Builders of welding cells need a six-axis arc welding robot that they can set down in a cell, anchor and connect. It comes as one unit on its own pedestal, with wire feeder, spool holder and torch. The cell builder supplies the control cabinet and the welding source, so every line must end at connectors on the robot.

It welds brackets and frames held in clamping fixtures, two shifts a day, amid spatter and grinding dust. The 28 mm torch cable must not snag on the fixtures or wind itself round the arm. Welding current must not stray into the robot's earth.

The maker is a foundry and machine shop. Its precision mill is too short for pieces of about 0.8 m, and presses for large pressure castings are not available. Volume is 1,500 a year.

Given interfaces: tool flange with 65 mm pilot, six M4 on a 55 mm circle and one 4 mm dowel; torch shank 40 mm; 300 mm spools with a 52 mm bore; concrete floor.

| Need | Target or limit |
|---|---|
| Payload, torch included | 10 kg, centred up to 80 mm beyond the tool flange and 30 mm off its axis |
| Reach, waist axis to wrist centre | 1.45 m |
| Speeds, joints 1 to 6 | 169, 169, 169, 280, 240, 520 °/s |
| Travel, joints 1 to 6 | ±150°; 80° back, 135° forward; -70° to 135°; ±170°; -90° to 115°; ±180° |
| Repeatability at the wire tip | ±0.1 mm |
| Height of the work | 0.6 to 1.4 m |
| Welding current | 350 A at 60% duty |
| Motors | 220 V, 4.6 kW in all |
| Mass, complete | 360 kg at most |
| Floor plate | within 800 x 800 mm |
| Full spool; a hand on spool holder or feeder | 200 N; 250 N |
| Protection of the arm | IP54 |

---

**Where the torch cable goes**

The torch cable decides the layout, so I start there. Led outside the arm, it needs a slack loop for ±170° of roll, and that loop is what catches on clamps. Led through the roll and twist axes, it only twists with them. I take the second way and keep 45 mm clear through both axes for the 28 mm cable. The price is a hollow reducer at the roll axis and a hollow spindle at the flange.

The feeder could stand on the waist, but its torch cable would then be longer by the 614 mm of the lower arm and would flex at the elbow. I put it behind the elbow, in line with the roll axis. The cable is then 728 mm long and runs straight in.

**Links and loads**

The shoulder stands 170 mm ahead of the waist axis. With 614 mm to the elbow, a 200 mm offset and 640 mm to the wrist, the reach is 170 + 614 + √(200² + 640²) = 1,455 mm. A 600 mm pedestal and 450 mm of base and waist put the shoulder at 1,050 mm, near the middle of the work.

The worst holding load is the arm stretched out level. I estimate 30 kg of lower arm at 0.31 m, 26 kg of elbow and feeder at 0.7 m, 10 kg of forearm at 1.05 m, 4 kg of wrist at 1.33 m and the payload at 1.47 m. That is 9.81 x 58.0 = 569 N m at the shoulder. The elbow holds about 177 N m by the same sum. At the bend axis, payload and wrist give 9.81 x (10 x 0.192 + 4 x 0.05) = 20.8 N m. At the twist axis, 98 N x 0.03 m = 2.9 N m.

| Axis | Motor | Ratio | Motor speed at the target | Rated torque | Holding load |
|---|---|---|---|---|---|
| Waist | 1.5 kW | 110 | 3,090 rpm | 490 N m | none |
| Shoulder | 1.5 kW | 129 | 3,630 rpm | 740 N m | 569 N m |
| Elbow | 1 kW | 107.7 | 3,030 rpm | 245 N m | 177 N m |
| Roll | 400 W | 83.3 | 3,890 rpm | 53 N m | 21 N m |
| Bend | 100 W | 114.3 | 4,570 rpm | 24 N m | 21 N m |
| Twist | 100 W | 25.9 | 2,250 rpm | 6 N m | 3 N m |

Axes 1 to 3 get cycloidal reducers, whose own bearings carry the links. The elbow's size, at 245 N m, is rated too low for the shoulder. Roll and bend get strain wave units, for little play in little room. The waist has no weight to hold. Its 1,225 N m peak against some 80 kg m² of stretched arm gives 15 rad/s², so full speed takes about 0.2 s.

**Iron below the elbow, aluminium above**

A kilogram at the wrist costs 9.81 x 1.28 = 12.6 N m at the shoulder, so elbow housing, forearm and wrist housing are A356. Base, waist and lower arm are ductile iron, for stiffness where mass costs little torque. All six are sand castings: all but the wrist housing are cast hollow, and cores shape their cable ways. The covers on elbow and forearm are gravity die cast, which 1,500 a year keeps busy.

The lower arm lies on the right of the waist, with the motors of axes 2 to 4 on the left. A fork round the elbow would need two hubs in line and would close off the side where cables come out. The arm is about 790 mm long, too long for the mill. A longer but less precise machine roughs it, and both reducer seats are then ground in one holding, which keeps the two axes parallel.

**A wrist with a hole in it**

A twist motor on the wrist would stand 108 mm long beside the hollow spindle and swing into the fixtures. I put both wrist motors in a box above the roll axis and lead a belt down each of the forearm's two beams. The right belt drives the bend reducer. The left one drives a bevel pair on the bend axis, a layshaft and a spur pair to the spindle. The torch cable runs free between the beams.

Gears bring play, so the spur wheel is split: its halves are turned against opposite flanks of the pinion and screwed tight. What remains is 0.04 mm at a radius of 34 mm, plus 0.03 mm at 15 mm divided by 3.78, together 6 arcminutes. The wire's tip, about 15 mm beyond the nozzle, lies 82 mm off the axis, so this is 0.14 mm of free movement there, or ±0.07 mm. One preloaded crossed-roller bearing, 60 x 90 x 13, carries the spindle.

**Current, cables and twist**

350 A at 60% duty heats like 350 x √0.6 = 271 A, so I use 70 mm² of copper. The feeder stands on four acetal insulators, and a laminate disc with bushes separates the torch mount from the tool flange.

Harness and welding cable, 23 and 15 mm, rise through a 51 mm bore in the waist axis. Below it they hang in loops inside the pedestal, 1.44 and 1.6 m between their clips, so that a long stretch shares the waist's twist. At the roll axis, the wrist motors' leads wind two turns round the roll tube. They form their own harness and can be renewed alone.

**Pedestal and spool arm**

The pedestal is two 8 mm channels welded between a 15 mm floor plate and a 20 mm top plate. At the shoulder's 1,960 N m peak the upright arm also thrusts back with about 2 kN, 1.05 m above the floor. Together they pull (1,960 + 2,100) / 0.59 / 2 = 3.4 kN on each end anchor, before the robot's weight helps. The anchor's approval must cover this in the buyer's concrete.

The spool arm is 8 mm plate. A 250 N push at its far end gives 113 N m at the screws; on about 690 mm³ of section between the holes, that is 164 MPa against a yield of 235. The full spool, 200 N hung 60 mm from the plate, adds 12 N m, or 17 MPa.

**Building and servicing it**

The waist is built up on a stand open from below: reducer, base, cable tube, then motor 1. Reducer 2, motor 2 and the lower arm follow. The elbow is completed on the bench with its two drives, then forearm and wrist go on. The bevel gears are shimmed before the wrist lid shuts them in. Feeder, harness and covers come next, and the finished arm is lowered onto the pedestal.

Pins in reamed holes or grooves set the zeros. The encoders' back-up cell sits behind a hatch in the base. Polyurethane buffers, and a pin at the waist, stop axes 1 to 3 two degrees past their range; they are renewed after an overrun.

**Check against the brief**

- Payload: met by rated torque at the other axes; at the bend axis to be tested. Its load is 20.8 of 24 N m, and the stiffness of the torch cable, which bends with it, comes on top.
- Reach: met, 1,455 mm.
- Speeds: met by gearing, within the motors' 4,000, 5,000 and 6,000 rpm. To be tested for heat: above about 2,000 rpm the 1.5 kW motors cannot give 7.2 N m continuously, so the stretched shoulder runs at full speed only in short moves. The bend motor's 100 W give 0.21 N m at 4,570 rpm, or 24 N m at the joint before losses, so the same holds there under full load.
- Travel: met: ±167°; 90° back and 155° forward; -80° to 150°; ±190°; -105° to 130°; ±210°. Near the ends of the bend axis the torch cable bends tighter than three diameters; its life there is to be tested.
- Repeatability: to be tested, and missed by the sum so far. The twist axis alone may use ±0.07 of the ±0.1 mm. The waist gears' play, 0.16 mm at 81 mm divided by 32.54, adds ±0.04 mm at full reach; they must be cut with less.
- Height of the work: met, with the shoulder at 1,050 mm. The wire's tip hangs 537 mm below the wrist centre, which thus works 87 to 887 mm above the shoulder, within the arm's 1,285 mm.
- Welding current: met by the cable's section, as 70 mm² carries about 350 A continuously in free air; temperature to be tested. The torch's 350 A names no duty, so its maker must confirm 60%.
- Motors: met, 4.6 kW at 220 V.
- Mass: 325 kg estimated, to be weighed.
- Floor plate: met, 700 x 700 mm.
- Spool and hand: spool arm met by the sum above; the feeder's bracket is to be tested.
- IP54: to be tested. Gaskets, lip seals and grommets close the arm.
- Two shifts a day: life not shown; for reducers, belts and cables it must be worked out from the buyer's cycle.
- Stray current: feeder, hose coupling and torch are insulated; their resistance to earth is to be measured.
- Connections: met. All lines end at the base's panel; flange, torch clamp and spool hub have the given sizes.

Three weak spots stay open. The first cable clips under the base can be reached only with the arm lifted off, until the pedestal gets a hatch. The harness may twist by up to 190° a metre in its upright stretch, an estimate to be tested. Robot cables commonly allow 180°, so the loop must grow or the cable be rated for more. The feeder's live metal stands 24 mm from the belt cover, behind an insulating jacket and a rubber boot, which need a voltage test.

design.py (build123d, millimetres) builds the pieces and their assembly, and ends with product, the parts list, where each made piece names the folder of its shop programs. Its other words: bodies: what moves as one, the first standing still; joins: how the copies of a body hold; joints: a tree, each at 0 in the pose drawn; couples: gears, screws, belts and cables; cables: drawn only; order: each copy with the way it comes from, and how far; show: about six seconds of the product at work; stands: false if it is held, hung or bolted down; mounted: what a wall, door or bench holds; yearly: how many are made in a year; spec: the ratings, loads, sizes and flows of such a product; drives: what moves each axis; tools: tool points with their payload; unit: two parts of one bought reducer or screw; harnesses: wires and cables with their ends, holds and runs, cut to length. Part 1 of 5:

FILE: design.py
"""Six-axis hollow-wrist arc welding robot (10 kg, 1.45 m) on its pedestal, with wire feeder, spool holder and torch."""

import functools
import math
from bisect import bisect
from itertools import accumulate
from typing import NamedTuple

from build123d import *


UP, DOWN, FORE, AFT, LEFT, RIGHT = (0, 0, 1), (0, 0, -1), (1, 0, 0), (-1, 0, 0), (0, 1, 0), (0, -1, 0)
PITCH = {3: 0.5, 4: 0.7, 5: 0.8, 6: 1, 8: 1.25, 10: 1.5, 12: 1.75, 14: 2, 16: 2, 24: 3}
CLEAR = {3: 3.4, 4: 4.5, 5: 5.5, 6: 6.6, 8: 9, 10: 11, 12: 13.5, 14: 15.5, 16: 18}
HEAD = {3: 5.5, 4: 7, 5: 8.5, 6: 10, 8: 13, 10: 16, 12: 18, 14: 21, 16: 24}
HEX_KEY = {3: 2.5, 4: 3, 5: 4, 6: 5, 8: 6, 10: 8, 12: 10, 14: 12, 16: 14}
DRAFT, BLEND = 1.2, 4
COVER_WALL = 4
LEAD_IN, EDGE_BREAK = 0.5, 0.4  # the second is on the cut edges that a hand or a cable meets
CHAMFER, SEAL_LEAD, SLIDE_LEAD = (LEAD_IN, 45), (2, 30), (0.6, 30)  # lead-ins of bores, as depth and angle to the axis; rubber passes the second
PLAY = 0.06  # on the diameter of pilots and journals, off the shaft
TIGHT = 0.03  # on the diameter of press fits
SNUG, SNUG_SMALL = 0.02, 0.008  # on the diameter of bearing seats
CLOSE = 0.01  # on the diameter of ground pilots, and of the seats of the two thin bearings in the wrist
BACKLASH = 0.08  # off each hobbed tooth
SPUR_LASH, BEVEL_LASH = 0.04, 0.03  # what is left in the two meshes of axis 6 once they are set at their tightest spots: 6 arcminutes at the flange


class Holes(NamedTuple):
    """Like holes: their mouths, the way out of the metal, diameter, depth, tapped length, counterbore (diameter, depth), reamed length."""
    at: list
    out: tuple
    d: float
    depth: float
    thread: float = 0
    sink: tuple = (0, 0)
    reamed: float = 0


class Seat(NamedTuple):
    """A stepped bore: its mouth, the way out of the metal, each step's diameter and depth from the mouth, and the lead-ins by their steps."""
    at: tuple
    out: tuple
    steps: list
    leads: dict = {0: CHAMFER}


class Servo(NamedTuple):
    """An AC servo motor: square flange, pilot, screws, shaft, key, where flange, stator, brake and encoder end, and the glands of both leads (out, back, size)."""
    square: float
    corners: float
    pilot: tuple
    circle: float
    screw: int
    shaft: tuple
    key: float
    ends: tuple
    cap: float
    lead: tuple
    signal: tuple


class Buffer(NamedTuple):
    """A polyurethane buffer: its diameter and height, and the thread and length of its steel shank."""
    d: float
    height: float
    screw: int
    shank: float


class Stops(NamedTuple):
    """Both end stops of an axis: the buffer, its radius and y, the length of the cast block behind it,
    and for each end where the arm's lug then points and how far anticlockwise of that line its flank lies."""
    buffer: Buffer
    r: float
    y: float
    block: float
    ends: list


class Cycloidal(NamedTuple):
    """A cycloidal reducer, measured from its output face: diameters, the flange's two faces, length, and both screw rings."""
    output: float
    body: float
    flange: float
    faces: tuple
    length: float
    bore: float
    case_holes: list
    case_screw: int
    output_holes: list
    output_screw: int


def polar(r, degrees, centre=(0, 0)):
    return centre[0] + r * math.cos(math.radians(degrees)), centre[1] + r * math.sin(math.radians(degrees))


def ring(d, count, start=0, centre=(0, 0)):
    return [polar(d / 2, start + 360 * k / count, centre) for k in range(count)]


def grid(us, vs):
    return [(u, v) for u in us for v in vs]


def on_x(x, points):
    return [(x, y, z) for y, z in points]


def on_y(y, points):
    return [(x, y, z) for x, z in points]


def on_z(z, points):
    return [(x, y, z) for x, y in points]


def tapped(at, out, size, length, spare=3):
    """Blind threads, drilled so many spare pitches deeper than the tap goes."""
    return Holes(at, out, size, length + spare * PITCH[size], length)


def grease_ports(centre, y, r, chamber, angles):
    """Radial holes from radius r into a grease chamber, tapped for a plug or, at service, a DIN 71412 nipple."""
    return [Holes(on_y(y, [polar(r, a, centre)]), on_y(0, [polar(1, a)])[0], PLUG, r - chamber / 2 + 1, PLUG + 2) for a in angles]


def zero_hole(at, out, length, through=False, d=8):
    """One of the two reamed holes that take an axis's mastering pin in the pose as drawn."""
    return Holes([at], out, d, length + 2 * (not through), reamed=length)


def stop_seats(stops, centre=(0, 0)):
    """The tapped hole for each buffer, square to the drafted face of its block."""
    b, lean = stops.buffer, math.radians(DRAFT)
    turns = [(polar(stops.r, a, centre), a + math.copysign(90, flank), abs(flank) + b.height) for a, flank in stops.ends]
    return [tapped(on_y(stops.y, [polar(reach, a, p)]), on_y(-math.sin(lean), [polar(-math.cos(lean), a)])[0], b.screw, b.shank + 2) for p, a, reach in turns]


def pulley_radius(teeth):
    """Tip radius of an HTD 5M pulley."""
    return round(teeth * BELT_PITCH / math.tau - 0.57, 2)


def pulley_blank(teeth, d):
    r = pulley_radius(teeth)
    return [(2 * (r + RIM_H), 0, RIM_T), (2 * r, RIM_T, PULLEY_W)], [(d, 0, PULLEY_W)]


def pulley_set_screw(teeth):
    r = pulley_radius(teeth)
    return Holes([(r, 0, SET_SCREW_Z)], FORE, 4, r - 3, r - 3, (5, r - 16) if r > 20 else (0, 0))


def key_top(servo):
    return servo.shaft[0] / 2 + {5: 2.3, 6: 2.8}[servo.key]


def belt_centres(length, small, large):
    run = length - (small + large) * BELT_PITCH / 2
    return round((run + math.sqrt(run ** 2 - 2 * ((large - small) * BELT_PITCH / math.pi) ** 2)) / 4, 1)


# Skeleton
PEDESTAL_H = 600
SHOULDER_X, SHOULDER_Z = 170, 450
ARM_L = 614
ROLL_Z = 200
FOREARM_L = 640
FLANGE_Z = -110
SHOULDER_RANGE, ELBOW_RANGE, OVERRUN = (-90, 155), (-80, 150), 2  # the buffers are met so far beyond the ranges

# Pedestal
FLOOR_W, FLOOR_T = 700, 15
BOX_W, BOX_T, BOX_BEND = 460, 8, 10
TOP_W, TOP_T = 480, 20
BOX_H = PEDESTAL_H - FLOOR_T - TOP_T
ARCH_R = 90
FLOOR_HOLE, TOP_HOLE, PLATE_CORNER = 340, 300, 8  # the cables' loops hang through the top hole
ANCHORS = grid((-295, 0, 295), (-290, 290))
ANCHOR_HOLES = Holes(on_z(FLOOR_T, ANCHORS), UP, CLEAR[16], FLOOR_T)
STUDS = Holes(on_z(TOP_T, grid((190,), (-185, 185))), UP, 10, TOP_T, TOP_T)

SERVO_130 = Servo(130, 165, (110, 6), 145, 8, (22, 48), 6, (12, 105, 137, 165), 86, (75, 92, 20), (50, 150, 12))
SERVO_100 = Servo(100, 134, (95, 6), 115, 6, (19, 40), 6, (10, 88, 116, 140), 78, (60, 75, 20), (46, 127, 12))
SERVO_60 = Servo(60, 80, (50, 3), 70, 5, (14, 30), 5, (8, 70, 102, 125), 54, (38, 58, 15), (34, 112, 12))
SERVO_40 = Servo(40, 54, (30, 2.5), 46, 4, (8, 20), 0, (6, 58, 88, 108), 37, (23, 18, 11), (23, 30, 9))
RV_50C = Cycloidal(150, 182, 222, (24, 48), 68, 70, ring(208, 8, 7.5), 10, ring(118, 9), 10)
RV_80N = Cycloidal(140, 160, 189, (17, 41), 74, 36, ring(174, 16, 11.25), 8, [p for a in (54, 78, 102, 126) for p in ring(118, 3, a)], 10)
RV_25N = Cycloidal(94, 113, 133, (15, 35), 62, 32, ring(123, 16, 11.25), 5, [p for a in (60, 90, 120) for p in ring(76, 3, a)], 8)
O_GROOVE, O_PILOT_Z, O_CASE_Z = (2.7, 1.6), 3.3, 10
KEY_GAP, CARRIER_THREAD, PLUG = 0.3, 24, 6
INPUT_GEAR_2, INPUT_GEAR_3 = 88, 76
CORD, DECK_O_RING, HUB_O_RING = 2, 100, 50
MAIN_BUFFER, ELBOW_BUFFER = Buffer(32, 25, 8, 12), Buffer(25, 20, 6, 10)  # squeezed between the arm's lug and a cast block; renewed after an overrun
STOP_PIN, STOP_PIN_BOSS = Buffer(30, 16, 24, 24), 18  # axis 1 has room only for a pin, which takes a set in an overrun and is then renewed
BELT_PITCH, BELT_W, BELT_T = 5, 9, 1.7  # HTD 5M
GROOVE_W, GROOVE_DEPTH = 3.2, 2.2
PULLEY_W, RIM_T, RIM_H, SET_SCREW_Z = 12.5, 1.5, 2.3, 7

# Cables
TRUNK_D, HARNESS_D, WELD_D, BRANCH_D, LOOP_D = 23, 20, 15, 18, 10
CLIP_T, CLIP_W, CLIP_FOOT, SADDLE_T, CLINCH_D = 2, 15, 10, 1.5, 8.7
SHELLS = {"M23 6": (28, 32), "M17 7": (21, 26), "M12 8": (15, 20)}  # a P-clip grips one half of each plug pair of motors 1 to 4: its size, and how far from the joint

# Base: heights from the foot
FOOT_W, FOOT_T = 340, 20
FOOT_BOLTS = grid((-140, 140), (-140, 140))
FOOT_PINS = [(150, -105), (150, 105)]
DRUM_R, DRUM_H, DRUM_WALL = 162, 165, 7
DECK_UNDER, DECK_TOP = 83, 105
PANEL_X, CASE_W, CASE_H = -305, 220, 140
PANEL_Z = CASE_H / 2
PANEL_W, PANEL_H, PANEL_T = 210, 132, 5
FOAM_T, GASKET_T, LIMITER = 1.5, 1, {4: 6, 5: 8}  # gaskets, free and squeezed; the covers seat on a steel ring round each screw
PANEL_SCREWS = grid((-97, 97), (-56, 0, 56))
PANEL_WINDOW = (178, 111)
POWER_SOCKET, SIGNAL_SOCKET, SOCKET_W = (10, 86, 103), (63, 66, 83), 35  # heavy-duty housings 16B and 10B: place, length of the cut-out, span of the screws
SOCKET_SCREWS = [p for y, _, span in (POWER_SOCKET, SIGNAL_SOCKET) for p in grid((y - 16, y + 16), (-span / 2, span / 2))]
USER_AT, TERMINAL_AT, EARTH_AT, GAS_AT = (-34, 28), (-64, -20), (-68, 28), [(-29, -36), (-29, -10)]
PANEL_THREADS = [Holes(on_z(PANEL_T, SOCKET_SCREWS), UP, 4, PANEL_T, PANEL_T), Holes(on_z(PANEL_T, [EARTH_AT]), UP, 5, PANEL_T, PANEL_T)]
BATTERY_AT, BATTERY_Y = (-238, 72), 114
BATTERY_WINDOW, BATTERY_COVER = (88, 62), (116, 90)
BATTERY_SCREWS = grid((-50, 50), (-37, 37))
BOARD, BOARD_SCREWS, HOLDER_PEGS = (80, 54, 1.6), grid((-35, 35), (-22, 22)), [(-23.25, 14), (23.25, 2)]
REDUCER_1_Z = DECK_TOP - 3
TUBE_D, TUBE_BORE, TUBE_TOP, TUBE_SCREWS = 60, 55, 230, ring(78, 3, 60)
BASE_CLIP_X, BASE_CLIP_Z = -128, 58
ENTRY_X, TRUNK_ENTRY, WELD_ENTRY = -170, (22.5, 44.5, 40), (-28.5, 48.5, 30)  # sealed ways out of the connector box: y, z and hole
BASE_SEAT = Seat((0, 0, DECK_TOP), UP, [(RV_50C.output, 3), (DECK_O_RING + 2 * CORD, 3 + O_GROOVE[1]), (TUBE_D, DECK_TOP - DECK_UNDER)])
TUBE_SEAT = Seat((0, 0, DECK_UNDER), DOWN, [(TUBE_D + 2 * O_GROOVE[0], O_GROOVE[1])])
BASE_EARTH = tapped([(-172, 0, 105)], AFT, 5, 8)
BASE_CLIPS = tapped(on_z(BASE_CLIP_Z, [(BASE_CLIP_X, TRUNK_ENTRY[0] + TRUNK_D / 2 + CLIP_FOOT), (BASE_CLIP_X, WELD_ENTRY[0] - WELD_D / 2 - CLIP_FOOT)]), DOWN, 6, 14)
BASE_CARRIER = Holes(on_z(DECK_UNDER, RV_50C.output_holes), DOWN, CLEAR[10], REDUCER_1_Z - DECK_UNDER)
BASE_DRAINS = Holes(on_z(DECK_TOP - 7, [polar(125, a) for a in (30, 120, 240, 330)]), UP, 8, 10)
BASE_TUBE = tapped(on_z(DECK_UNDER, TUBE_SCREWS), DOWN, 4, 10)
OUTLET_X, OUTLET_Y, OUTLET_Z, OUTLET_PLUG = -10, 45, 92.5, 12  # old grease leaves under reducer 1, and runs through a rib of the deck to a plug in the drum's left side
BASE_SUMP = Holes([(OUTLET_X, OUTLET_Y, REDUCER_1_Z)], UP, 6, REDUCER_1_Z - OUTLET_Z)
BASE_OUTLET = Holes([(OUTLET_X, DRUM_R, OUTLET_Z)], LEFT, OUTLET_PLUG, DRUM_R - OUTLET_Y + 4, OUTLET_PLUG + 4)
STOP_TOP, ZERO_1_X = 161, -140
BASE_ZERO = zero_hole((ZERO_1_X, 0, STOP_TOP), UP, 12)
BASE_FOOT = Holes(on_z(FOOT_T, FOOT_BOLTS), UP, CLEAR[16], FOOT_T, sink=(32, 2))
BASE_PINS = Holes(on_z(0, FOOT_PINS), DOWN, 10, FOOT_T, reamed=FOOT_T)
BASE_PANEL = tapped(on_x(PANEL_X, [(y, PANEL_Z + z) for y, z in PANEL_SCREWS]), AFT, 5, 10)
BASE_BATTERY = tapped(on_y(BATTERY_Y, [(BATTERY_AT[0] + x, BATTERY_AT[1] + z) for x, z in BATTERY_SCREWS]), LEFT, 4, 6)
TOP_BOLTS = Holes(on_z(TOP_T, FOOT_BOLTS), UP, 16, TOP_T, TOP_T)
TOP_PINS = Holes(on_z(TOP_T, FOOT_PINS), UP, 10, TOP_T, reamed=TOP_T)

# Waist: heights from the foot. Rows: z, rear, front, right, left, fullness left and right
WAIST_Z, WAIST_FLOOR, WAIST_WALL, RIM_Z = 167, 177, 8, 285
WAIST_ROWS = [(WAIST_Z, -168, 168, -168, 168, 2, 2), (195, -173, 171, -173, 182, 2.4, 2.1), (225, -177, 183, -175, 192, 2.8, 2.2),
              (255, -178, 197, -170, 193, 2.8, 2.2), (285, -178, 211, -152, 193, 2.8, 2.2), (310, -178, 222, -112, 191, 2.7, 2.2),
              (328, -178, 230, -58, 188, 2.6, 2.2), (350, -178, 240, -34, 184, 2.5, 2.2), (400, -178, 262, -32, 174, 2.3, 2.2),
              (455, -178, 274, -32, 160, 2.1, 2.2)]
WAIST_RIM = [(RIM_Z, -10), (291, 60), (318, 140), (372, 219), (452, 274)]
WAIST_BROW = [(5, 438), (80, 368), (165, 316)]  # the rim seen from the front
TOWER_BLEND = [(194, (167, -36), (163, -46)), (208, (175, -36), (164, -58)), (245, (193, -36), (181, -59)), (285, (210, -37), (198, -56)),
               (303, (216, -38), (202, -53)), (319, (212, -39), (198, -43))]  # the hollow between tower and bowl: its height, and where it runs out on each
SHOULDER_R, SHOULDER_FACE, SHOULDER_BACK = 106, -44, 16
MOTOR_1_ANGLE, MOTOR_1_Z = 120, 225
PINION_1, CENTRE_GEAR, GEAR_1_MODULE, GEAR_1_Z, GEAR_1_W = 32, 108, 1.5, 180, 16
MOTOR_1_AT = polar((PINION_1 + CENTRE_GEAR) * GEAR_1_MODULE / 2, MOTOR_1_ANGLE)
CENTRE_SCREWS = ring(90, 6)
CASE_1_Z = REDUCER_1_Z + RV_50C.faces[1]
GUARD_Y, SPOOL_ROOT, SPOOL_Y = -188, 160, 204
CASE_1_R, CASE_2_PAD, MOTOR_2_PAD = 115, (99, -20), (85, 5)  # the flanges that are faced: radius, and the y of the root
GUARD_SCREWS = [(-125, 196), (-40, 196), (45, 196), (-125, 262), (-25, 262), (48, 234)]
SPOOL_SCREWS = grid((-40, 40), (205, 260))
LID_SCREWS = [(-163, 25), (-150, -62), (-112, -108)]
WAIST_SEAT = Seat((0, 0, CASE_1_Z), DOWN, [(RV_50C.body, 22), (172, 49), (90 + SNUG, 60), (83, 61), (75, 70), (64, MOTOR_1_Z - CASE_1_Z)],
                  {0: SEAL_LEAD, 2: CHAMFER, 4: SEAL_LEAD})  # the centre bearing comes in on the reducer, so its outer ring slides into an H7 seat
MOTOR_1_SEAT = Seat((*MOTOR_1_AT, MOTOR_1_Z), UP, [(SERVO_130.pilot[0], 7), (58, 51)], {0: SEAL_LEAD})
SHOULDER_SEAT = Seat((SHOULDER_X, SHOULDER_FACE, SHOULDER_Z), RIGHT, [(RV_80N.body, 38), (SERVO_130.pilot[0], SHOULDER_BACK - SHOULDER_FACE)], {0: SEAL_LEAD})
MOTOR_2_SEAT = Seat((SHOULDER_X, SHOULDER_BACK, SHOULDER_Z), LEFT, [SERVO_130.pilot], {0: SEAL_LEAD})
WAIST_CASE_1 = tapped(on_z(CASE_1_Z, RV_50C.case_holes), DOWN, 10, 19)
WAIST_MOTOR_1 = tapped(on_z(MOTOR_1_Z, ring(SERVO_130.circle, 4, MOTOR_1_ANGLE + 45, MOTOR_1_AT)), UP, 8, 15)
WAIST_CASE_2 = tapped(on_y(SHOULDER_FACE, [(SHOULDER_X + x, SHOULDER_Z + z) for x, z in RV_80N.case_holes]), RIGHT, 8, 19)
WAIST_MOTOR_2 = tapped(on_y(SHOULDER_BACK, ring(SERVO_130.circle, 4, 45, (SHOULDER_X, SHOULDER_Z))), LEFT, 8, 15)
WAIST_BUFFER_1 = tapped([(134, 0, WAIST_Z - 3)], DOWN, STOP_PIN.screw, STOP_PIN.shank + 5)
SHOULDER_LUG = (-38, 10)  # the flanks of the lower arm's lug
SHOULDER_STOPS = Stops(MAIN_BUFFER, 114, -66, 56, [(90 - a - math.copysign(OVERRUN, a), -x) for a, x in zip(SHOULDER_RANGE, SHOULDER_LUG)])
WAIST_BUFFERS_2 = stop_seats(SHOULDER_STOPS, (SHOULDER_X, SHOULDER_Z))
ZERO_2_R, ZERO_3_R = 114, 78
WAIST_ZEROS = [zero_hole((ZERO_1_X, 0, WAIST_Z), DOWN, WAIST_FLOOR - WAIST_Z, True), zero_hole((SHOULDER_X, SHOULDER_FACE, SHOULDER_Z + ZERO_2_R), RIGHT, 12)]
WAIST_GUARD = tapped(on_y(GUARD_Y, GUARD_SCREWS), RIGHT, 6, 12)
WAIST_SPOOL = tapped(on_y(SPOOL_Y, SPOOL_SCREWS), LEFT, 8, 14, spare=2)
WAIST_LID = tapped(on_z(RIM_Z + 2, LID_SCREWS), UP, 6, 12)
WAIST_CLIP_AT = [((-62, -45), 233, TRUNK_D), ((-12, -143), 0, HARNESS_D)]  # where the harness lies, its heading and its size
WAIST_CLIPS = tapped(on_z(RIM_Z + 2, [polar(d / 2 + CLIP_FOOT, a + 90, c) for c, a, d in WAIST_CLIP_AT]), UP, 6, 14)
WAIST_EARTH = tapped([(-22, -84, RIM_Z + 2)], UP, 5, 8)
PLUG_BOSSES = [tapped([p], UP, 6, 12) for p in ((-99, 6, 222), (-146, -19, 255))]  # for the clips on the plugs of motor 1
BRACKET_ANGLE, BRACKET_Y, BRACKET_T, BRACKET_FOOT = MOTOR_1_ANGLE - 90, 33, 5, (52, 96, 4)  # the bracket for those of motor 2 stands beside motor 1
BRACKET_LEG, BRACKET_SCREWS = [(86, 20, 10), (20, 111, 10), (30, 42, 12)], grid((62, 86), (14,))
BRACKET_THREADS = Holes(on_y(BRACKET_Y, [(32, 43), BRACKET_LEG[1][:2]]), RIGHT, 6, BRACKET_T, BRACKET_T)
WAIST_BRACKET = tapped(on_z(RIM_Z + 2, [polar(y, MOTOR_1_ANGLE, polar(x, BRACKET_ANGLE)) for x, y in BRACKET_SCREWS]), UP, 6, 14)
WAIST_DRAINS = Holes(on_z(WAIST_Z, [polar(135, a) for a in (25, 45, 65, 170, 205, 245)]), DOWN, 8, WAIST_FLOOR - WAIST_Z)
WAIST_GREASE = [Holes(on_z(210, [polar(70, 290)]), UP, PLUG, 12, 12),  # inlets, on the motors' side of reducers 1 and 2
                *grease_ports((SHOULDER_X, SHOULDER_Z), 4, SHOULDER_R + 1, SERVO_130.pilot[0], [-20])]
GUARD_T, GUARD_TOP, GUARD_LEDGE, LEDGE_SCREW = 2, 296, (-90, -26, 28), (-42, -171)
STANDOFF_HOLES = Holes(on_z(GUARD_T, BOARD_SCREWS), UP, 4.2, GUARD_T, reamed=GUARD_T)
GUARD_OUTLINE = [(-140, 207, 25), (62, 194, 12), (66, 212, 10), (52, 235, 10), (-2, 276, 10), (-150, 271, 15)]
LID_OUTLINE = [(-104, -119, 6), (-104, 30, 6), (-173, 30, 6), (-70, -18, 108)]
SPOOL_T, SPOOL_AT, HOSE_ARM_ANGLE, HOSE_ARM_W = 8, (-180, 368), 136, 80
HOSE_ARM_END, HOSE_ARM_L, SPOOL_BEND, HOSE_TAB_L, HOSE_Y = (-395, 513), 404, 12, 104, 265
HOSE_BUSH_D = 21  # the wire is live, so its coupling stands in two insulating bushes

# Lower arm: from axis 2. Rows: z, rear, front, outer side, inner side, fullness inside and outside
HUB_Y, ARM_PARTING, SCOOP_Y = -82, -106, -110
OUTPUT_Y = HUB_Y - 3
HUB_2_R, HUB_3_R = 97, 78
HUB_FACES, HUB_H = (78, 61), 12
ARM_ROWS = [(50, -103, 88, -127, -85, 7, 5), (100, -108, 70, -141, -87, 6, 4), (150, -111, 52, -158, -92, 5, 3.3), (220, -113, 38, -168, -96, 4.5, 3.1),
            (310, -112, 32, -169, -97, 4.5, 3.1), (400, -105, 34, -168, -96, 4.5, 3.1), (460, -97, 41, -159, -91, 5, 3.3), (520, -88, 54, -139, -86, 6, 4),
            (570, -82, 70, -126, -85, 7, 5)]
ARM_END = (-123, -85, 7, 6)
TUNNEL_ROWS = [(95, -62, 14, -130, -107, 4, 3), (160, -95, 32, -151, -103, 4, 3), (250, -103, 25, -160, -104, 4, 3), (350, -100, 22, -160, -104, 4, 3),
               (450, -84, 25, -152, -102, 4, 3), (530, -54, 12, -128, -107, 4, 3)]
SCOOPS = [[(0, 0, 82), (-34, 122, 36)], [(0, ARM_L, 64), (-32, 496, 38)]]
SADDLES, SADDLE_ROOT, SADDLE_Y, SADDLE_SPAN = [(-36, 205), (-36, 408)], -160, -171, 38
ARM_CLIP_AT, ARM_CLIP_Y = [(-46, 128), (-46, 490)], -114
ELBOW_LUG = (-14, 14)
ARM_LUGS = [((*SHOULDER_LUG, 100, 140), -48), ((*ELBOW_LUG, ARM_L - 94, ARM_L - 69), -54)]
ARM_SEATS = [Seat((0, HUB_Y, z), LEFT, [(r.output, 3), (HUB_O_RING + 2 * CORD, 3 + O_GROOVE[1]), (40, 12)]) for z, r in ((0, RV_80N), (ARM_L, RV_25N))]
ARM_HUB_2 = Holes(on_y(SCOOP_Y, [(x, -z) for x, z in RV_80N.output_holes]), RIGHT, CLEAR[10], OUTPUT_Y - SCOOP_Y, sink=(17.5, 8))
ARM_HUB_3 = Holes(on_y(SCOOP_Y, [(x, ARM_L - z) for x, z in RV_25N.output_holes]), RIGHT, CLEAR[8], OUTPUT_Y - SCOOP_Y, sink=(14.5, 8))
ARM_DRAINS = Holes(on_y(SCOOP_Y, [(-52, 104), (22, 84), (-52, 512), (22, 547)]), RIGHT, 8, 25)
ARM_SADDLES = Holes(on_y(SADDLE_Y, [(x + s * SADDLE_SPAN / 2, z) for x, z in SADDLES for s in (-1, 1)]), RIGHT, 5, 22, 10)
ARM_CLIPS = tapped(on_y(ARM_CLIP_Y, [(x + HARNESS_D / 2 + CLIP_FOOT, z) for x, z in ARM_CLIP_AT]), RIGHT, 6, 14)
ARM_EARTH = tapped([(-22, ARM_CLIP_Y, 142)], RIGHT, 5, 8)
ARM_OUTLETS = Holes(on_y(SCOOP_Y, [(0, 0), (0, ARM_L)]), RIGHT, PLUG, 17, PLUG + 2)  # old grease leaves through the hubs
ARM_ZEROS = [zero_hole((0, y, z), LEFT, y - SCOOP_Y, True) for (_, y), z in zip(ARM_LUGS, (ZERO_2_R, ARM_L - ZERO_3_R))]

# Elbow housing: from axis 3
ELBOW_R, ELBOW_FACE, ELBOW_RIGHT, ELBOW_LEFT, MOTOR_3_Y = 86, -50, -46, 38, 4
ELBOW_OUTLINE = [(0, 0, ELBOW_R), (222, 152, 26), (222, 190, 24), (108, 190, 24), (54, 114, -28)]
LOBE_R = 14
ELBOW_ROOM = [(108, 52, 10), (205, 152, 10), (156, 160, 10), (130, 130, -10), (100, 108, 10)]
BARREL_REAR, BARREL_FRONT, BARREL_R, NOSE_R, LOOP_R = 75, 255, 77, 70, 61
COLLAR_Y = -81
COLLAR = [(102, 112, 22), (205, 152, 32), (205, 230, 34), (116, 246, 22)]
HOOD_WINDOW = [(154, 140, 13), (202, 162, 14), (212, 228, 14), (153, 236, 12)]
HOOD_CROWN, HOOD_WALL, HOOD_LUG = (128, 178), 4, 7
HOOD_LEVELS = [(0, 1), (30, 0.975), (52, 0.9), (66, 0.74), (73, 0.48)]  # height over the rim, size
HOOD_SCREWS, HOOD_NOTCHES = [(116, 259), (214, 252), (227, 150), (172, 121)], (90, 68, -5, -74)
HOOD_MOUTH, HOOD_MOUTH_ANGLE, HOOD_MOUTH_Y = (102, 116), 52, -113
ROLL_PULLEYS, ROLL_BELT = (30, 50), 425
MOTOR_4_Y, MOTOR_4_X = belt_centres(ROLL_BELT, *ROLL_PULLEYS), BARREL_REAR + 12
BELT_CASE = [(0, ROLL_Z, BARREL_R), (MOTOR_4_Y, ROLL_Z, 47)]
BELT_COVER_H, BELT_COVER_SCREWS = 24, [*(polar(71.5, a, (0, ROLL_Z)) for a in (105, 180, 255)), (70, ROLL_Z + 53), (70, ROLL_Z - 53)]
ROLL_PULLEY_X = BARREL_REAR - 16
REDUCER_4_X, OUTPUT_4_X = BARREL_REAR + 20, BARREL_REAR + 58
REDUCER_4_D, REDUCER_4_BODY, REDUCER_4_BORE = 132, 110, 52
REDUCER_4_HOLES, ROLL_PULLEY_SCREWS = ring(121, 12, 15), ring(63, 4, 45)
ROLL_REAR_SCREWS, ROLL_FRONT_SCREWS = ring(76, 6, 90), ring(76, 6)
PASSAGE = 45
LEAD_HOLE, LEAD_HOLE_D, LOOP_CLIP_AT = (142, 102), 40, (149, 186)  # the hole passes an M23 plug
SHELF_Z, SHELF_T, BUSH_D, BUSH_COLLAR = 92, 6, 9, 3
ELBOW_SEAT = Seat((0, ELBOW_FACE, 0), RIGHT, [(RV_25N.body, 34), (SERVO_100.pilot[0], MOTOR_3_Y - ELBOW_FACE)], {0: SEAL_LEAD})
MOTOR_3_SEAT = Seat((0, ELBOW_LEFT, 0), LEFT, [(142, ELBOW_LEFT - MOTOR_3_Y)])
MOTOR_3_PILOT = Seat((0, MOTOR_3_Y, 0), LEFT, [SERVO_100.pilot], {0: SEAL_LEAD})
REDUCER_4_SEAT = Seat((BARREL_REAR, 0, ROLL_Z), AFT, [(REDUCER_4_D + 1, 20), (REDUCER_4_BODY, 62)], {0: CHAMFER, 1: CHAMFER})
NOSE_SEAT = Seat((BARREL_FRONT, 0, ROLL_Z), FORE, [(125 - SNUG, 13), (118, 20)])
MOTOR_4_SEAT = Seat((BARREL_REAR, MOTOR_4_Y, ROLL_Z), AFT, [(54, 12)])  # wide of the pilot, to tension the belt
LEAD_SEAT = Seat((LEAD_HOLE[0], ELBOW_LEFT, LEAD_HOLE[1]), LEFT, [(LEAD_HOLE_D, 8)])
ELBOW_CASE_3 = tapped(on_y(ELBOW_FACE, RV_25N.case_holes), RIGHT, 5, 13)
ELBOW_MOTOR_3 = tapped(on_y(MOTOR_3_Y, ring(SERVO_100.circle, 4, 45)), LEFT, 6, 13)
ELBOW_STOPS = Stops(ELBOW_BUFFER, 82, -67, 36, [(-90 - a - math.copysign(OVERRUN, a), x) for a, x in zip(ELBOW_RANGE, ELBOW_LUG[::-1])])
ELBOW_BUFFERS = stop_seats(ELBOW_STOPS)
ELBOW_CASE_4 = tapped(on_x(REDUCER_4_X, [(y, ROLL_Z + z) for y, z in REDUCER_4_HOLES]), AFT, 5, 15)
MOTOR_4_SCREWS, MOTOR_4_SHIFT = ring(SERVO_60.circle, 4, 45), 1.5  # motor 4 slides in slots, and is locked from the front with its belt on
NUT_PLATE_T, NUT_PLATE_CORNER, NUT_PLATE_HOLE, NUT_POCKET = 5, 5.5, 52, 6  # its tapped plate lies sunk, under the belt
NUT_PLATE_THREADS = Holes(on_z(0, MOTOR_4_SCREWS), DOWN, SERVO_60.screw, NUT_PLATE_T, NUT_PLATE_T)
NUT_POCKET_OUTLINE = [(MOTOR_4_Y + y + math.copysign(MOTOR_4_SHIFT, y), ROLL_Z + z, NUT_PLATE_CORNER + 0.5) for y, z in MOTOR_4_SCREWS]
MOTOR_4_SLOTS = [[(MOTOR_4_Y + y + s * MOTOR_4_SHIFT, ROLL_Z + z, 3) for s in (-1, 1)] for y, z in MOTOR_4_SCREWS]
ELBOW_COVER = tapped(on_x(BARREL_REAR, BELT_COVER_SCREWS), AFT, 4, 10)
ELBOW_HOOD = tapped(on_y(COLLAR_Y, HOOD_SCREWS), RIGHT, 4, 11)
ELBOW_BRACKET = Holes(on_y(ELBOW_FACE, [(-116, 6), (-94, 64)]), RIGHT, 8, -ELBOW_FACE + 1, 18)
ELBOW_GREASE = grease_ports((0, 0), -9, ELBOW_R, SERVO_100.pilot[0], [202])  # inlet
ELBOW_ZERO = zero_hole((0, ELBOW_FACE, -ZERO_3_R), RIGHT, 12)
ZERO_GROOVE = (4, 8, 69)  # a pin lies in the grooves of nose and forearm at the zero of axis 4: diameter, length, radius
ELBOW_EARTH = tapped([(112, COLLAR_Y, 215)], RIGHT, 5, 8)
POST_AT, POST_L = (-70, 132), 33  # carries the welding cable's last clip
POST_EAR = [(*POST_AT, 9), (-48, 150, 9)]
ELBOW_POST = tapped(on_x(BARREL_REAR, [POST_AT]), AFT, 6, 14)
PLUG_POST = tapped([(68, ELBOW_LEFT, 45)], LEFT, 6, 13)  # for the clips on the plugs of motor 3
EAR_SLOPE = math.degrees(math.asin((BELT_CASE[0][2] - BELT_CASE[1][2]) / MOTOR_4_Y))
EAR_POSTS = tapped(on_x((BARREL_REAR + MOTOR_4_X) / 2, [polar(-back, EAR_SLOPE, polar(BELT_CASE[1][2] - 0.5, EAR_SLOPE - 90, BELT_CASE[1])) for back in (46, 8)]),
                      (0, *polar(1, EAR_SLOPE - 90)), 6, 12, spare=2)  # for those of motor 4, under its ear
HOOD_CLIP_AT = polar(22, HOOD_MOUTH_ANGLE, HOOD_MOUTH)
ELBOW_CLIPS = tapped(on_y(COLLAR_Y, [polar(HARNESS_D / 2 + CLIP_FOOT, HOOD_MOUTH_ANGLE - 90, HOOD_CLIP_AT), polar(LOOP_D / 2 + CLIP_FOOT, 180, LOOP_CLIP_AT)]), RIGHT, 6, 14)
HOOD_GATE, HOOD_SEAL_T = [(0, 0, 16), (45, 0, 17.5)], 12
SPACER_L = COLLAR_Y + GASKET_T - HOOD_MOUTH_Y - HARNESS_D / 2 - CLIP_T
HOOD_HOLES = Holes(on_y(COLLAR_Y - HOOD_LUG, HOOD_SCREWS), RIGHT, CLEAR[4], HOOD_LUG)
GUIDE_D, GUIDE_SEAL_D = 50, 60
BELT_COVER_SEAT = Seat((BARREL_REAR - BELT_COVER_H, 0, ROLL_Z), AFT, [(GUIDE_SEAL_D, COVER_WALL)])
BELT_COVER_HOLES = Holes(on_x(BARREL_REAR - BELT_COVER_H, BELT_COVER_SCREWS), AFT, CLEAR[4], BELT_COVER_H, sink=(7.5, 12))
FEEDER_BOX, DOOR_T = (-220, -12, -80, 84, 124, 292), 14
FEEDER_FEET, DOOR_SCREWS, BLOCK_SCREWS = grid((-196, -104), (-24, 56)), grid((-202, -30), (142, 274)), ring(54, 3, 0, (0, ROLL_Z))
FEEDER_SOCKET, FEEDER_GAS = (-45, 236), [(-45, 148), (-15, 148)]
FEEDER_STUD, STUD_L, LUG_ANGLE = (15, 42, 146), 16, -75  # the welding stud stands upright, clear of the belt cover
SHELF_X, SHELF_LEFT, SHELF_SCREW = (-228, -78), 80, (-212, 16)
SHELF_THREAD = Holes(on_z(SHELF_Z, [SHELF_SCREW]), DOWN, 6, SHELF_T, SHELF_T)
GUSSET, GUSSET_HOLE = [(-220, 68, 8), (-116, 6, 14), (-90, 62, 12), (-86, 76, 8), (-220, 76, 8)], (-130, 46, 17)

# Forearm and wrist: from the wrist centre
BEAM = [(0, 0, 54), (-190, -269, 380), (-342, 95, 16), (-340, 2, 18), (-318, 24, 40), (-195, -252, -260)]
BEAM_IN, FORK_Y, WEB_Y, BEAM_OUT, COVER_H = 64, 65, 72, 79, 19
COVER_Y = BEAM_OUT + GASKET_T
COVER_SCREWS = [polar(abs(BEAM[k][2] - 7), a, BEAM[k]) for k, a in ((0, 0), (1, 68), (1, 84), (2, 135), (3, 225), (5, 103), (5, 83), (0, -110))]
ROOT_X, ROOT_R, ROOT_T = BARREL_FRONT + 2 - FOREARM_L, 69, 15
CROWN_BOSS_X, CROWN_BOSS = -170, (16, 106, 118)  # diameter, from, to
BEND_PULLEYS, BEND_BELT, TWIST_PULLEYS, TWIST_BELT = (14, 16), 525, (14, 48), 710
WRIST_MOTOR_Z, WRIST_PULLEY_Y = 78, 81
MOTOR_5_X = -math.sqrt(belt_centres(BEND_BELT, *BEND_PULLEYS) ** 2 - WRIST_MOTOR_Z ** 2)
MOTOR_6_X = -math.sqrt(belt_centres(TWIST_BELT, *TWIST_PULLEYS) ** 2 - WRIST_MOTOR_Z ** 2)
MOTOR_PLATE, MOTOR_PLATE_SCREWS, MOTOR_40_SCREWS = (78, 43, 4), [(-32, -6), (32, -6)], ring(SERVO_40.circle, 2, 45)
MOTOR_PLATE_THREADS = Holes(on_z(0, MOTOR_40_SCREWS), DOWN, 4, MOTOR_PLATE[2], MOTOR_PLATE[2])
REDUCER_5_D, REDUCER_5_FLANGE, REDUCER_5_L, SPLINE_D = 80, 19, 26.5, 60  # hat-type strain wave unit, size 17, without input bearings
OUTPUT_5_HOLES, SPLINE_HOLES, SPLINE_THREAD = ring(74, 12, 15), ring(54, 16), 6
OUTPUT_5_Y = 36  # it lies in the right ear
SPLINE_Y = OUTPUT_5_Y + REDUCER_5_L
WAVE_Y, WAVE_SET_Y, WAVE_HUB = (43, SPLINE_Y - 1), 48, 18
INPUT_D, INPUT_SPIGOT, INPUT_T, INPUT_SCREWS = 80, 64, 6, ring(72, 8, 22.5)
TRUNNION_SCREWS = grid((-17, 17), (-9, 9))
ROOT_SEAT = Seat((ROOT_X, 0, 0), AFT, [(100, 3), (PASSAGE + 1, ROOT_T)])
REDUCER_5_SEAT = Seat((0, -WEB_Y, 0), RIGHT, [(INPUT_SPIGOT, WEB_Y - FORK_Y)])
TRUNNION_SEAT = Seat((0, WEB_Y, 0), LEFT, [(65 + CLOSE, WEB_Y - FORK_Y)])  # H6, bored in line with the other: the outer ring floats
FOREARM_ROOT = Holes(on_x(ROOT_X + 3, ROLL_FRONT_SCREWS), AFT, CLEAR[6], ROOT_T - 3)
FOREARM_CASE_5 = Holes(on_y(-WEB_Y, INPUT_SCREWS), RIGHT, 3, WEB_Y - FORK_Y, WEB_Y - FORK_Y)
FOREARM_EARTH = tapped([(-326, -WEB_Y, 36)], RIGHT, 5, 8)
ZERO_5_R = 44
FOREARM_ZERO = zero_hole((0, -WEB_Y, -ZERO_5_R), RIGHT, WEB_Y - FORK_Y, True, 4)
ZERO_PLUG = [(FOREARM_ZERO.d, -6, -4), (4.8, -4, -2), (FOREARM_ZERO.d, -2, 0), (5, 0, 2), (3, 2, 21)],  # its bead seals the belt room, and the cover keeps it in by its grip
FOREARM_COVERS = [tapped(on_y(s * BEAM_OUT, COVER_SCREWS), (0, s, 0), 4, 9) for s in (-1, 1)]
FOREARM_PLATES = [Holes(on_y(s * WEB_Y, [(x + u, WRIST_MOTOR_Z + v) for u, v in MOTOR_PLATE_SCREWS]), (0, s, 0), 4, 8, 8) for s, x in ((-1, MOTOR_5_X), (1, MOTOR_6_X))]
COVER_HOLES = {s: Holes(on_y(s * (COVER_Y + COVER_H), COVER_SCREWS), (0, s, 0), CLEAR[4], COVER_H, sink=(7.5, 7)) for s in (-1, 1)}
EAR_IN, EAR_OUT, EAR_R = 23, 63, 46
GEAR_CASE = [(-34, -30, 18), (-20, -42, 18), (20, -42, 18), (34, -30, 18), (34, 36, 18), (24, 45, 18), (-24, 45, 18), (-34, 36, 18)]
CASE_TOP, WRIST_PARTING, CASE_BOTTOM, LID_T = -55, -61, -88, 18
EAR = [(0, 0, EAR_R - 2), (6 - EAR_R, WRIST_PARTING, 6), (EAR_R - 6, WRIST_PARTING, 6)]
SPUR_PINION, SPUR_WHEEL, BEVEL_PINION, BEVEL_WHEEL = 18, 68, 15, 30  # module 1
LAYSHAFT_Y, SPUR_Z, SLEEVE_Z, SPINDLE_TOP = (SPUR_PINION + SPUR_WHEEL) / 2, (-83, -71), (-60, -17), -62.5
WHEEL_SEAL, SEAL_SEAT_D, CASE_ROOF = (50, 58, 4), 48, SPINDLE_TOP + 0.5  # the upper lip seal, and the seat of the sleeve that it runs on
SPLIT_Z, SPLIT_SCREWS = sum(SPUR_Z) / 2, ring(53, 6, 15)
SPLIT_TURN = math.degrees((2 * BACKLASH - SPUR_LASH) / SPUR_WHEEL)  # the halves of the spur wheel are turned against the pinion's two flanks, then screwed tight
KEY_SLOT = (PASSAGE + 4, 5)  # across the bore of each half, for the two-part key that turns them
CROSS_ROLLER, CROSS_Z, LID_SPIGOT = (60, 90, 13), (-98, -85), 95  # it comes preloaded, so both rings slide in (h5, H6) and are clamped by their faces
SPIGOT_TOP, NIP = CROSS_Z[1] - 0.5, 0.03  # a shim is chosen that nips the outer ring when the lid seats
SLEEVE_D, SLEEVE_T, SHIM_T, SLEEVE_SCREWS = 33, 4, 0.5, [(-22, 0), (22, 0)]  # shims are chosen to set both bevel gears
SLEEVE_FLANGE = [circle for p in SLEEVE_SCREWS for circle in ((*p, 6), (0, 0, 15.5))]
WRIST_LID_SCREWS, TOOL_SCREWS, TOOL_PIN = grid((-36, 36), (-38, 42)), ring(55, 6, 30), polar(27.5, 0)
SPINDLE_SEAT = Seat((0, 0, CASE_BOTTOM), DOWN, [(LID_SPIGOT, CROSS_Z[1] - CASE_BOTTOM), (80, 19), (67, CASE_ROOF - CASE_BOTTOM), (SEAL_SEAT_D, CASE_TOP + 0.5 - CASE_BOTTOM),
                                                (PASSAGE + 0.5, 40)], {0: CHAMFER, 3: SLIDE_LEAD})
LAYSHAFT_SEAT = Seat((0, LAYSHAFT_Y, CASE_BOTTOM), DOWN,
                     [(SLEEVE_D + 1, SLEEVE_Z[0] + SLEEVE_T + SHIM_T - CASE_BOTTOM), (SLEEVE_D, SLEEVE_Z[1] + 1 - CASE_BOTTOM), (32, 98)], {0: CHAMFER, 1: SLIDE_LEAD})
EAR_SEATS = [Seat((0, -EAR_OUT, 0), RIGHT, [(REDUCER_5_D, EAR_OUT - OUTPUT_5_Y)]), Seat((0, EAR_OUT, 0), LEFT, [(22, 12)])]
WRIST_OUTPUT = tapped(on_y(-OUTPUT_5_Y, OUTPUT_5_HOLES), RIGHT, 3, 7)
WRIST_TRUNNION = tapped(on_y(EAR_OUT, TRUNNION_SCREWS), LEFT, 4, 8)
WRIST_LID = tapped(on_z(CASE_BOTTOM, WRIST_LID_SCREWS), DOWN, 4, 11)
WRIST_GREASE = [*grease_ports((0, SPLIT_Z), 0, 52, SPINDLE_SEAT.steps[1][0], (0, 180)),  # the spur gears and the bevel gears each have an inlet and an outlet
                *grease_ports((0, 0), LAYSHAFT_Y, EAR[0][2], LAYSHAFT_SEAT.steps[-1][0], (5, 175))]
WRIST_SLEEVE = tapped([(x, LAYSHAFT_Y, SLEEVE_Z[0] + SLEEVE_T + SHIM_T) for x, _ in SLEEVE_SCREWS], DOWN, 4, 10)
WRIST_ZERO = zero_hole((0, -EAR_OUT, -ZERO_5_R), RIGHT, 8, d=4)
LID_ZERO = zero_hole((0, -53, CASE_BOTTOM - LID_T), DOWN, 8, d=4)  # a gauge on the flange's pilot and dowel pins axis 6 here
LID_SEAT = Seat((0, 0, CASE_BOTTOM - LID_T), DOWN, [(78, LID_T)])
CROSS_SEAT = Seat((0, 0, SPIGOT_TOP), UP, [(CROSS_ROLLER[1] + CLOSE, SPIGOT_TOP - CROSS_Z[0] + SHIM_T)])
LID_HOLES = Holes(on_z(CASE_BOTTOM - LID_T, WRIST_LID_SCREWS), DOWN, CLEAR[4], LID_T, sink=(7.5, 6))

# Torch
MOUNT_Z, MOUNT_FLAT, MOUNT_SCREWS = -137, -32, [(0, -121), (0, -131)]
DISC_Z, TOOL_BUSH = -115, (6, 13.5, 2)  # under the insulating disc; the shank, collar and collar height of the screws' laminate bushes
TOOL_WASHER = (4.3, 12, 1.6)  # spreads each screw's load over the collar, 1 clear of the flange all round
CLAMP_Z, CLAMP_R, TORCH_D, BAR_T, BAR_DEEP, BAR_W = (-244, -210), 27, 40, 14, 22, 26
NECK_Z, NECK_STRAIGHT, NECK_BEND, NECK_ANGLE, NECK_D = -360, 35, 80, 35, 18
BAR_TOP, LUG_X, LUG_W, SLIT, CLAMP_SCREW = -116, 40, 22, 2, (32, -227)
BAR_SCREWS = [(0, -217), (0, -237)]
NOZZLE_AT, NOZZLE_L = 20, 82
SENSOR_D, SENSOR_Z, SENSOR_PORT = 50, (-312, -250), -70
CLAMP_SEAT = Seat((0, 0, CLAMP_Z[1]), UP, [(TORCH_D, CLAMP_Z[1] - CLAMP_Z[0])])
CLAMP_HOLES = [Holes(on_x(MOUNT_FLAT, BAR_SCREWS), AFT, 5, 13, 13), Holes(on_y(-LUG_W / 2, [CLAMP_SCREW]), RIGHT, CLEAR[5], LUG_W / 2 - 1),
               Holes(on_y(LUG_W / 2, [CLAMP_SCREW]), LEFT, 5, LUG_W / 2, LUG_W / 2)]
BAR_HOLES = Holes(on_z(BAR_T, MOUNT_SCREWS + BAR_SCREWS), UP, CLEAR[5], BAR_T)

# Turned pieces: outside and inside steps as (diameter, from, to)
SHAFT_D, SHAFT_FLAT, FLAT_L, BEVEL_FACE = 8, 3.5, 10, 5
PINION_1_W, PINION_1_L, ROLL_PULLEY_BORE = 18, 36, 55
CABLE_TUBE = [(86, -5, 0), (TUBE_D - PLAY, 0, TUBE_TOP - DECK_UNDER)], [(TUBE_BORE, -5, TUBE_TOP - DECK_UNDER)]
TUBE_HOLES = Holes(on_z(-5, TUBE_SCREWS), DOWN, CLEAR[4], 5)
TUBE_LINER = [(TUBE_BORE + 0.08, -75, 0), (66, 0, 7)], [(51, -75, 7)]
WAIST_PINION = [(GEAR_1_MODULE * (PINION_1 + 2), 0, PINION_1_W), (42, PINION_1_W, PINION_1_L)], [(SERVO_130.shaft[0], 0, PINION_1_L)]
PINION_SET = Holes([(21, 0, 26)], FORE, 6, 9, 9)
CENTRE_BLANK = [(GEAR_1_MODULE * (CENTRE_GEAR + 2), 0, GEAR_1_W), (76, GEAR_1_W, 20)], [(RV_50C.bore, 0, 20)]
CENTRE_HOLES = Holes(on_z(GEAR_1_W, CENTRE_SCREWS), UP, CLEAR[5], GEAR_1_W, sink=(9.5, 8))
PULLER_HOLES = Holes(on_z(GEAR_1_W, ring(130, 3, 30)), UP, 8, GEAR_1_W, GEAR_1_W)
ROLL_TUBE = ([(60 - PLAY, -3, 0), (92, 0, 8), (56, 8, 106), (106, 106, 109), (100 + SNUG, 109, 122), (100 - PLAY, 122, 127)], [(50, -3, 10), (PASSAGE, 10, 127)])
ROLL_TUBE_HOLES = [Holes(on_z(0, ROLL_REAR_SCREWS), DOWN, CLEAR[6], 8), Holes(on_z(127, ROLL_REAR_SCREWS), UP, 13, 21), Holes(on_z(127, ROLL_FRONT_SCREWS), UP, 6, 21, 21)]
GUIDE_TUBE = [(GUIDE_D - PLAY, -84, -5.8), (58, -5.8, -3), (50.08, -3, 10)], [(PASSAGE, -84, 10)]  # its collar is shut in between reducer and roll tube

ROLL_PULLEY_HOLES = Holes(on_z(PULLEY_W, ROLL_PULLEY_SCREWS), UP, CLEAR[3], PULLEY_W)
CLIP_SPACER = [(12, 0, SPACER_L)], [(CLEAR[6], 0, SPACER_L)]
CABLE_POST = [(14, 0, POST_L)], [(CLEAR[6], 0, POST_L)]
INSULATOR = [(40, SHELF_Z + SHELF_T, FEEDER_BOX[4])], [(CLEAR[6], SHELF_Z + SHELF_T, FEEDER_BOX[4])]
TRUNNION = [(22 - PLAY, 61, EAR_OUT), (54, EAR_OUT, 66), (50 + CLOSE, 66, 80)], [(16 - SNUG_SMALL, 61, 68 + SHIM_T), (14, 68 + SHIM_T, 75), (16 - SNUG_SMALL, 75, 80)]
TRUNNION_HOLES = Holes(on_z(80, TRUNNION_SCREWS), UP, CLEAR[4], 80 - EAR_OUT, sink=(7.5, 8))
INPUT_HOUSING = ([(INPUT_SPIGOT - PLAY, SPLINE_Y - 2.5, WEB_Y), (INPUT_D, WEB_Y, WEB_Y + INPUT_T), (34, WEB_Y + INPUT_T, WRIST_PULLEY_Y - 1)],
                 [(SPLINE_D, SPLINE_Y - 2.5, SPLINE_Y), (22 - SNUG_SMALL, SPLINE_Y, SPLINE_Y + 7), (19, SPLINE_Y + 7, WRIST_PULLEY_Y - 8),
                  (22 - SNUG_SMALL, WRIST_PULLEY_Y - 8, WRIST_PULLEY_Y - 1)])
INPUT_HOLES = [Holes(on_z(WEB_Y + INPUT_T, INPUT_SCREWS), UP, CLEAR[3], INPUT_T), Holes(on_z(WEB_Y + INPUT_T, SPLINE_HOLES), UP, CLEAR[3], WEB_Y + INPUT_T - SPLINE_Y, sink=(6, 4.5))]
INPUT_SHAFT = [(SHAFT_D - CLOSE, *WAVE_Y), (11, WAVE_Y[1], SPLINE_Y), (SHAFT_D + SNUG_SMALL, SPLINE_Y, WRIST_PULLEY_Y), (SHAFT_D - PLAY / 2, WRIST_PULLEY_Y, 93)],
BEVEL_SHAFT = [(6 + SNUG, 54, EAR_OUT), (SHAFT_D + SNUG_SMALL, EAR_OUT, WRIST_PULLEY_Y), (SHAFT_D - PLAY / 2, WRIST_PULLEY_Y, 93)],
LAYSHAFT = [(SPUR_PINION + 2, SPUR_Z[0] - 1, SPUR_Z[1] + 1), (12, SPUR_Z[1] + 1, SLEEVE_Z[0]), (SHAFT_D + SNUG_SMALL, SLEEVE_Z[0], -6)],
BEVEL_PIN, BEVEL_CLOCK = 2, 90 + 180 / BEVEL_WHEEL  # each bevel gear is pinned one diameter from its back
PINION_HUB, WHEEL_HUB = 10, 12  # each pin is as long as its hub is wide
BEVEL_SHAFT_PIN = Holes([(0, 5, EAR_OUT - BEVEL_PIN)], LEFT, BEVEL_PIN, 10)
LAYSHAFT_PIN = Holes([(*polar(5, BEVEL_CLOCK), SLEEVE_Z[1] + BEVEL_PIN)], (*polar(1, BEVEL_CLOCK), 0), BEVEL_PIN, 10)
BEARING_SLEEVE = ([(58, SLEEVE_Z[0], SLEEVE_Z[0] + SLEEVE_T), (SLEEVE_D - 2 * CLOSE, SLEEVE_Z[0] + SLEEVE_T, SLEEVE_Z[1])],
                  [(22 - SNUG_SMALL, SLEEVE_Z[0], SLEEVE_Z[0] + 7), (19, SLEEVE_Z[0] + 7, SLEEVE_Z[1] - 7), (22 - SNUG_SMALL, SLEEVE_Z[1] - 7, SLEEVE_Z[1])])
SLEEVE_HOLES = Holes(on_z(SLEEVE_Z[0], SLEEVE_SCREWS), DOWN, CLEAR[4], SLEEVE_T)
HUB_D, WHEEL_FOOT, SPLIT_PILOT = CROSS_ROLLER[0], CROSS_Z[1] - 2.5, SPLIT_Z + 1.5
LOWER_RIM = SPLIT_Z - 0.3  # relieved: the halves bear only on the end of the pilot, under their screws
SPINDLE_END, SEAL_Z = WHEEL_FOOT - 0.1, SPINDLE_TOP - WHEEL_SEAL[2]  # the spindle ends short of the wheel, so that their screws clamp the inner ring
SPINDLE = [(65 - PLAY, FLANGE_Z, CROSS_Z[0]), (HUB_D - CLOSE, CROSS_Z[0], SPINDLE_END)], [(PASSAGE, FLANGE_Z, SPINDLE_END)]
LOWER_WHEEL = ([(HUB_D - CLOSE, WHEEL_FOOT, CROSS_Z[1]), (65, CROSS_Z[1], SPUR_Z[0]), (SPUR_WHEEL + 2, SPUR_Z[0], LOWER_RIM), (HUB_D - CLOSE, LOWER_RIM, SPLIT_PILOT)],
               [(PASSAGE, WHEEL_FOOT, SPLIT_PILOT)])
UPPER_WHEEL = ([(SPUR_WHEEL + 2, SPLIT_Z, SPUR_Z[1]), (64, SPUR_Z[1], SPINDLE_TOP)],
               [(HUB_D, SPLIT_Z, SPLIT_PILOT), (PASSAGE, SPLIT_PILOT, SEAL_Z - 1), (WHEEL_SEAL[0] + 2, SEAL_Z - 1, SEAL_Z), (WHEEL_SEAL[1], SEAL_Z, SPINDLE_TOP)])
SEAL_TRACK, SEAL_SHANK = WHEEL_SEAL[0] / 2, (SEAL_SEAT_D + 0.05) / 2  # radii; the shank stays tight in the warm housing
SEAL_SLEEVE = ([(SEAL_TRACK - 0.7, SEAL_Z - 0.5), (SEAL_TRACK, SEAL_Z + 1), (SEAL_TRACK, CASE_ROOF), (SEAL_SHANK, CASE_ROOF), (SEAL_SHANK, CASE_TOP - 0.5), (SEAL_SHANK - 0.3, CASE_TOP)],
               [(PASSAGE / 2 + r, z) for r, z in ((0.5, SEAL_Z - 0.5), (0, SEAL_Z), (0, CASE_TOP - 1.5), (0.7, CASE_TOP))])  # as radius and height
SPLIT_HOLES = [Holes(on_z(FLANGE_Z, SPLIT_SCREWS), DOWN, CLEAR[3], SPINDLE_END - FLANGE_Z, sink=(6, 3.5)),
               Holes(on_z(WHEEL_FOOT, SPLIT_SCREWS), DOWN, CLEAR[3], SPLIT_PILOT - WHEEL_FOOT), tapped(on_z(SPLIT_PILOT, SPLIT_SCREWS), DOWN, 3, 5)]
SPINDLE_HOLES = [tapped(on_z(FLANGE_Z, TOOL_SCREWS), DOWN, 4, 9), Holes(on_z(FLANGE_Z, [TOOL_PIN]), DOWN, 4, 8, reamed=6)]  # tool flange: pilot 65, six M4 on 55, dowel 4
INSULATING_DISC = [(65 - PLAY, DISC_Z, DISC_Z + 2), (72, DISC_Z + 2, FLANGE_Z + 3)], [(PASSAGE, DISC_Z, FLANGE_Z), (65, FLANGE_Z, FLANGE_Z + 3)]
DISC_HOLES = [Holes(on_z(DISC_Z, points), DOWN, d, FLANGE_Z - DISC_Z) for points, d in ((TOOL_SCREWS, TOOL_BUSH[0] + 0.2), ([TOOL_PIN], 4.1))]
TORCH_FLANGE = [(72, MOUNT_Z, DISC_Z + 2)], [(38, MOUNT_Z, DISC_Z), (65, DISC_Z, DISC_Z + 2)]
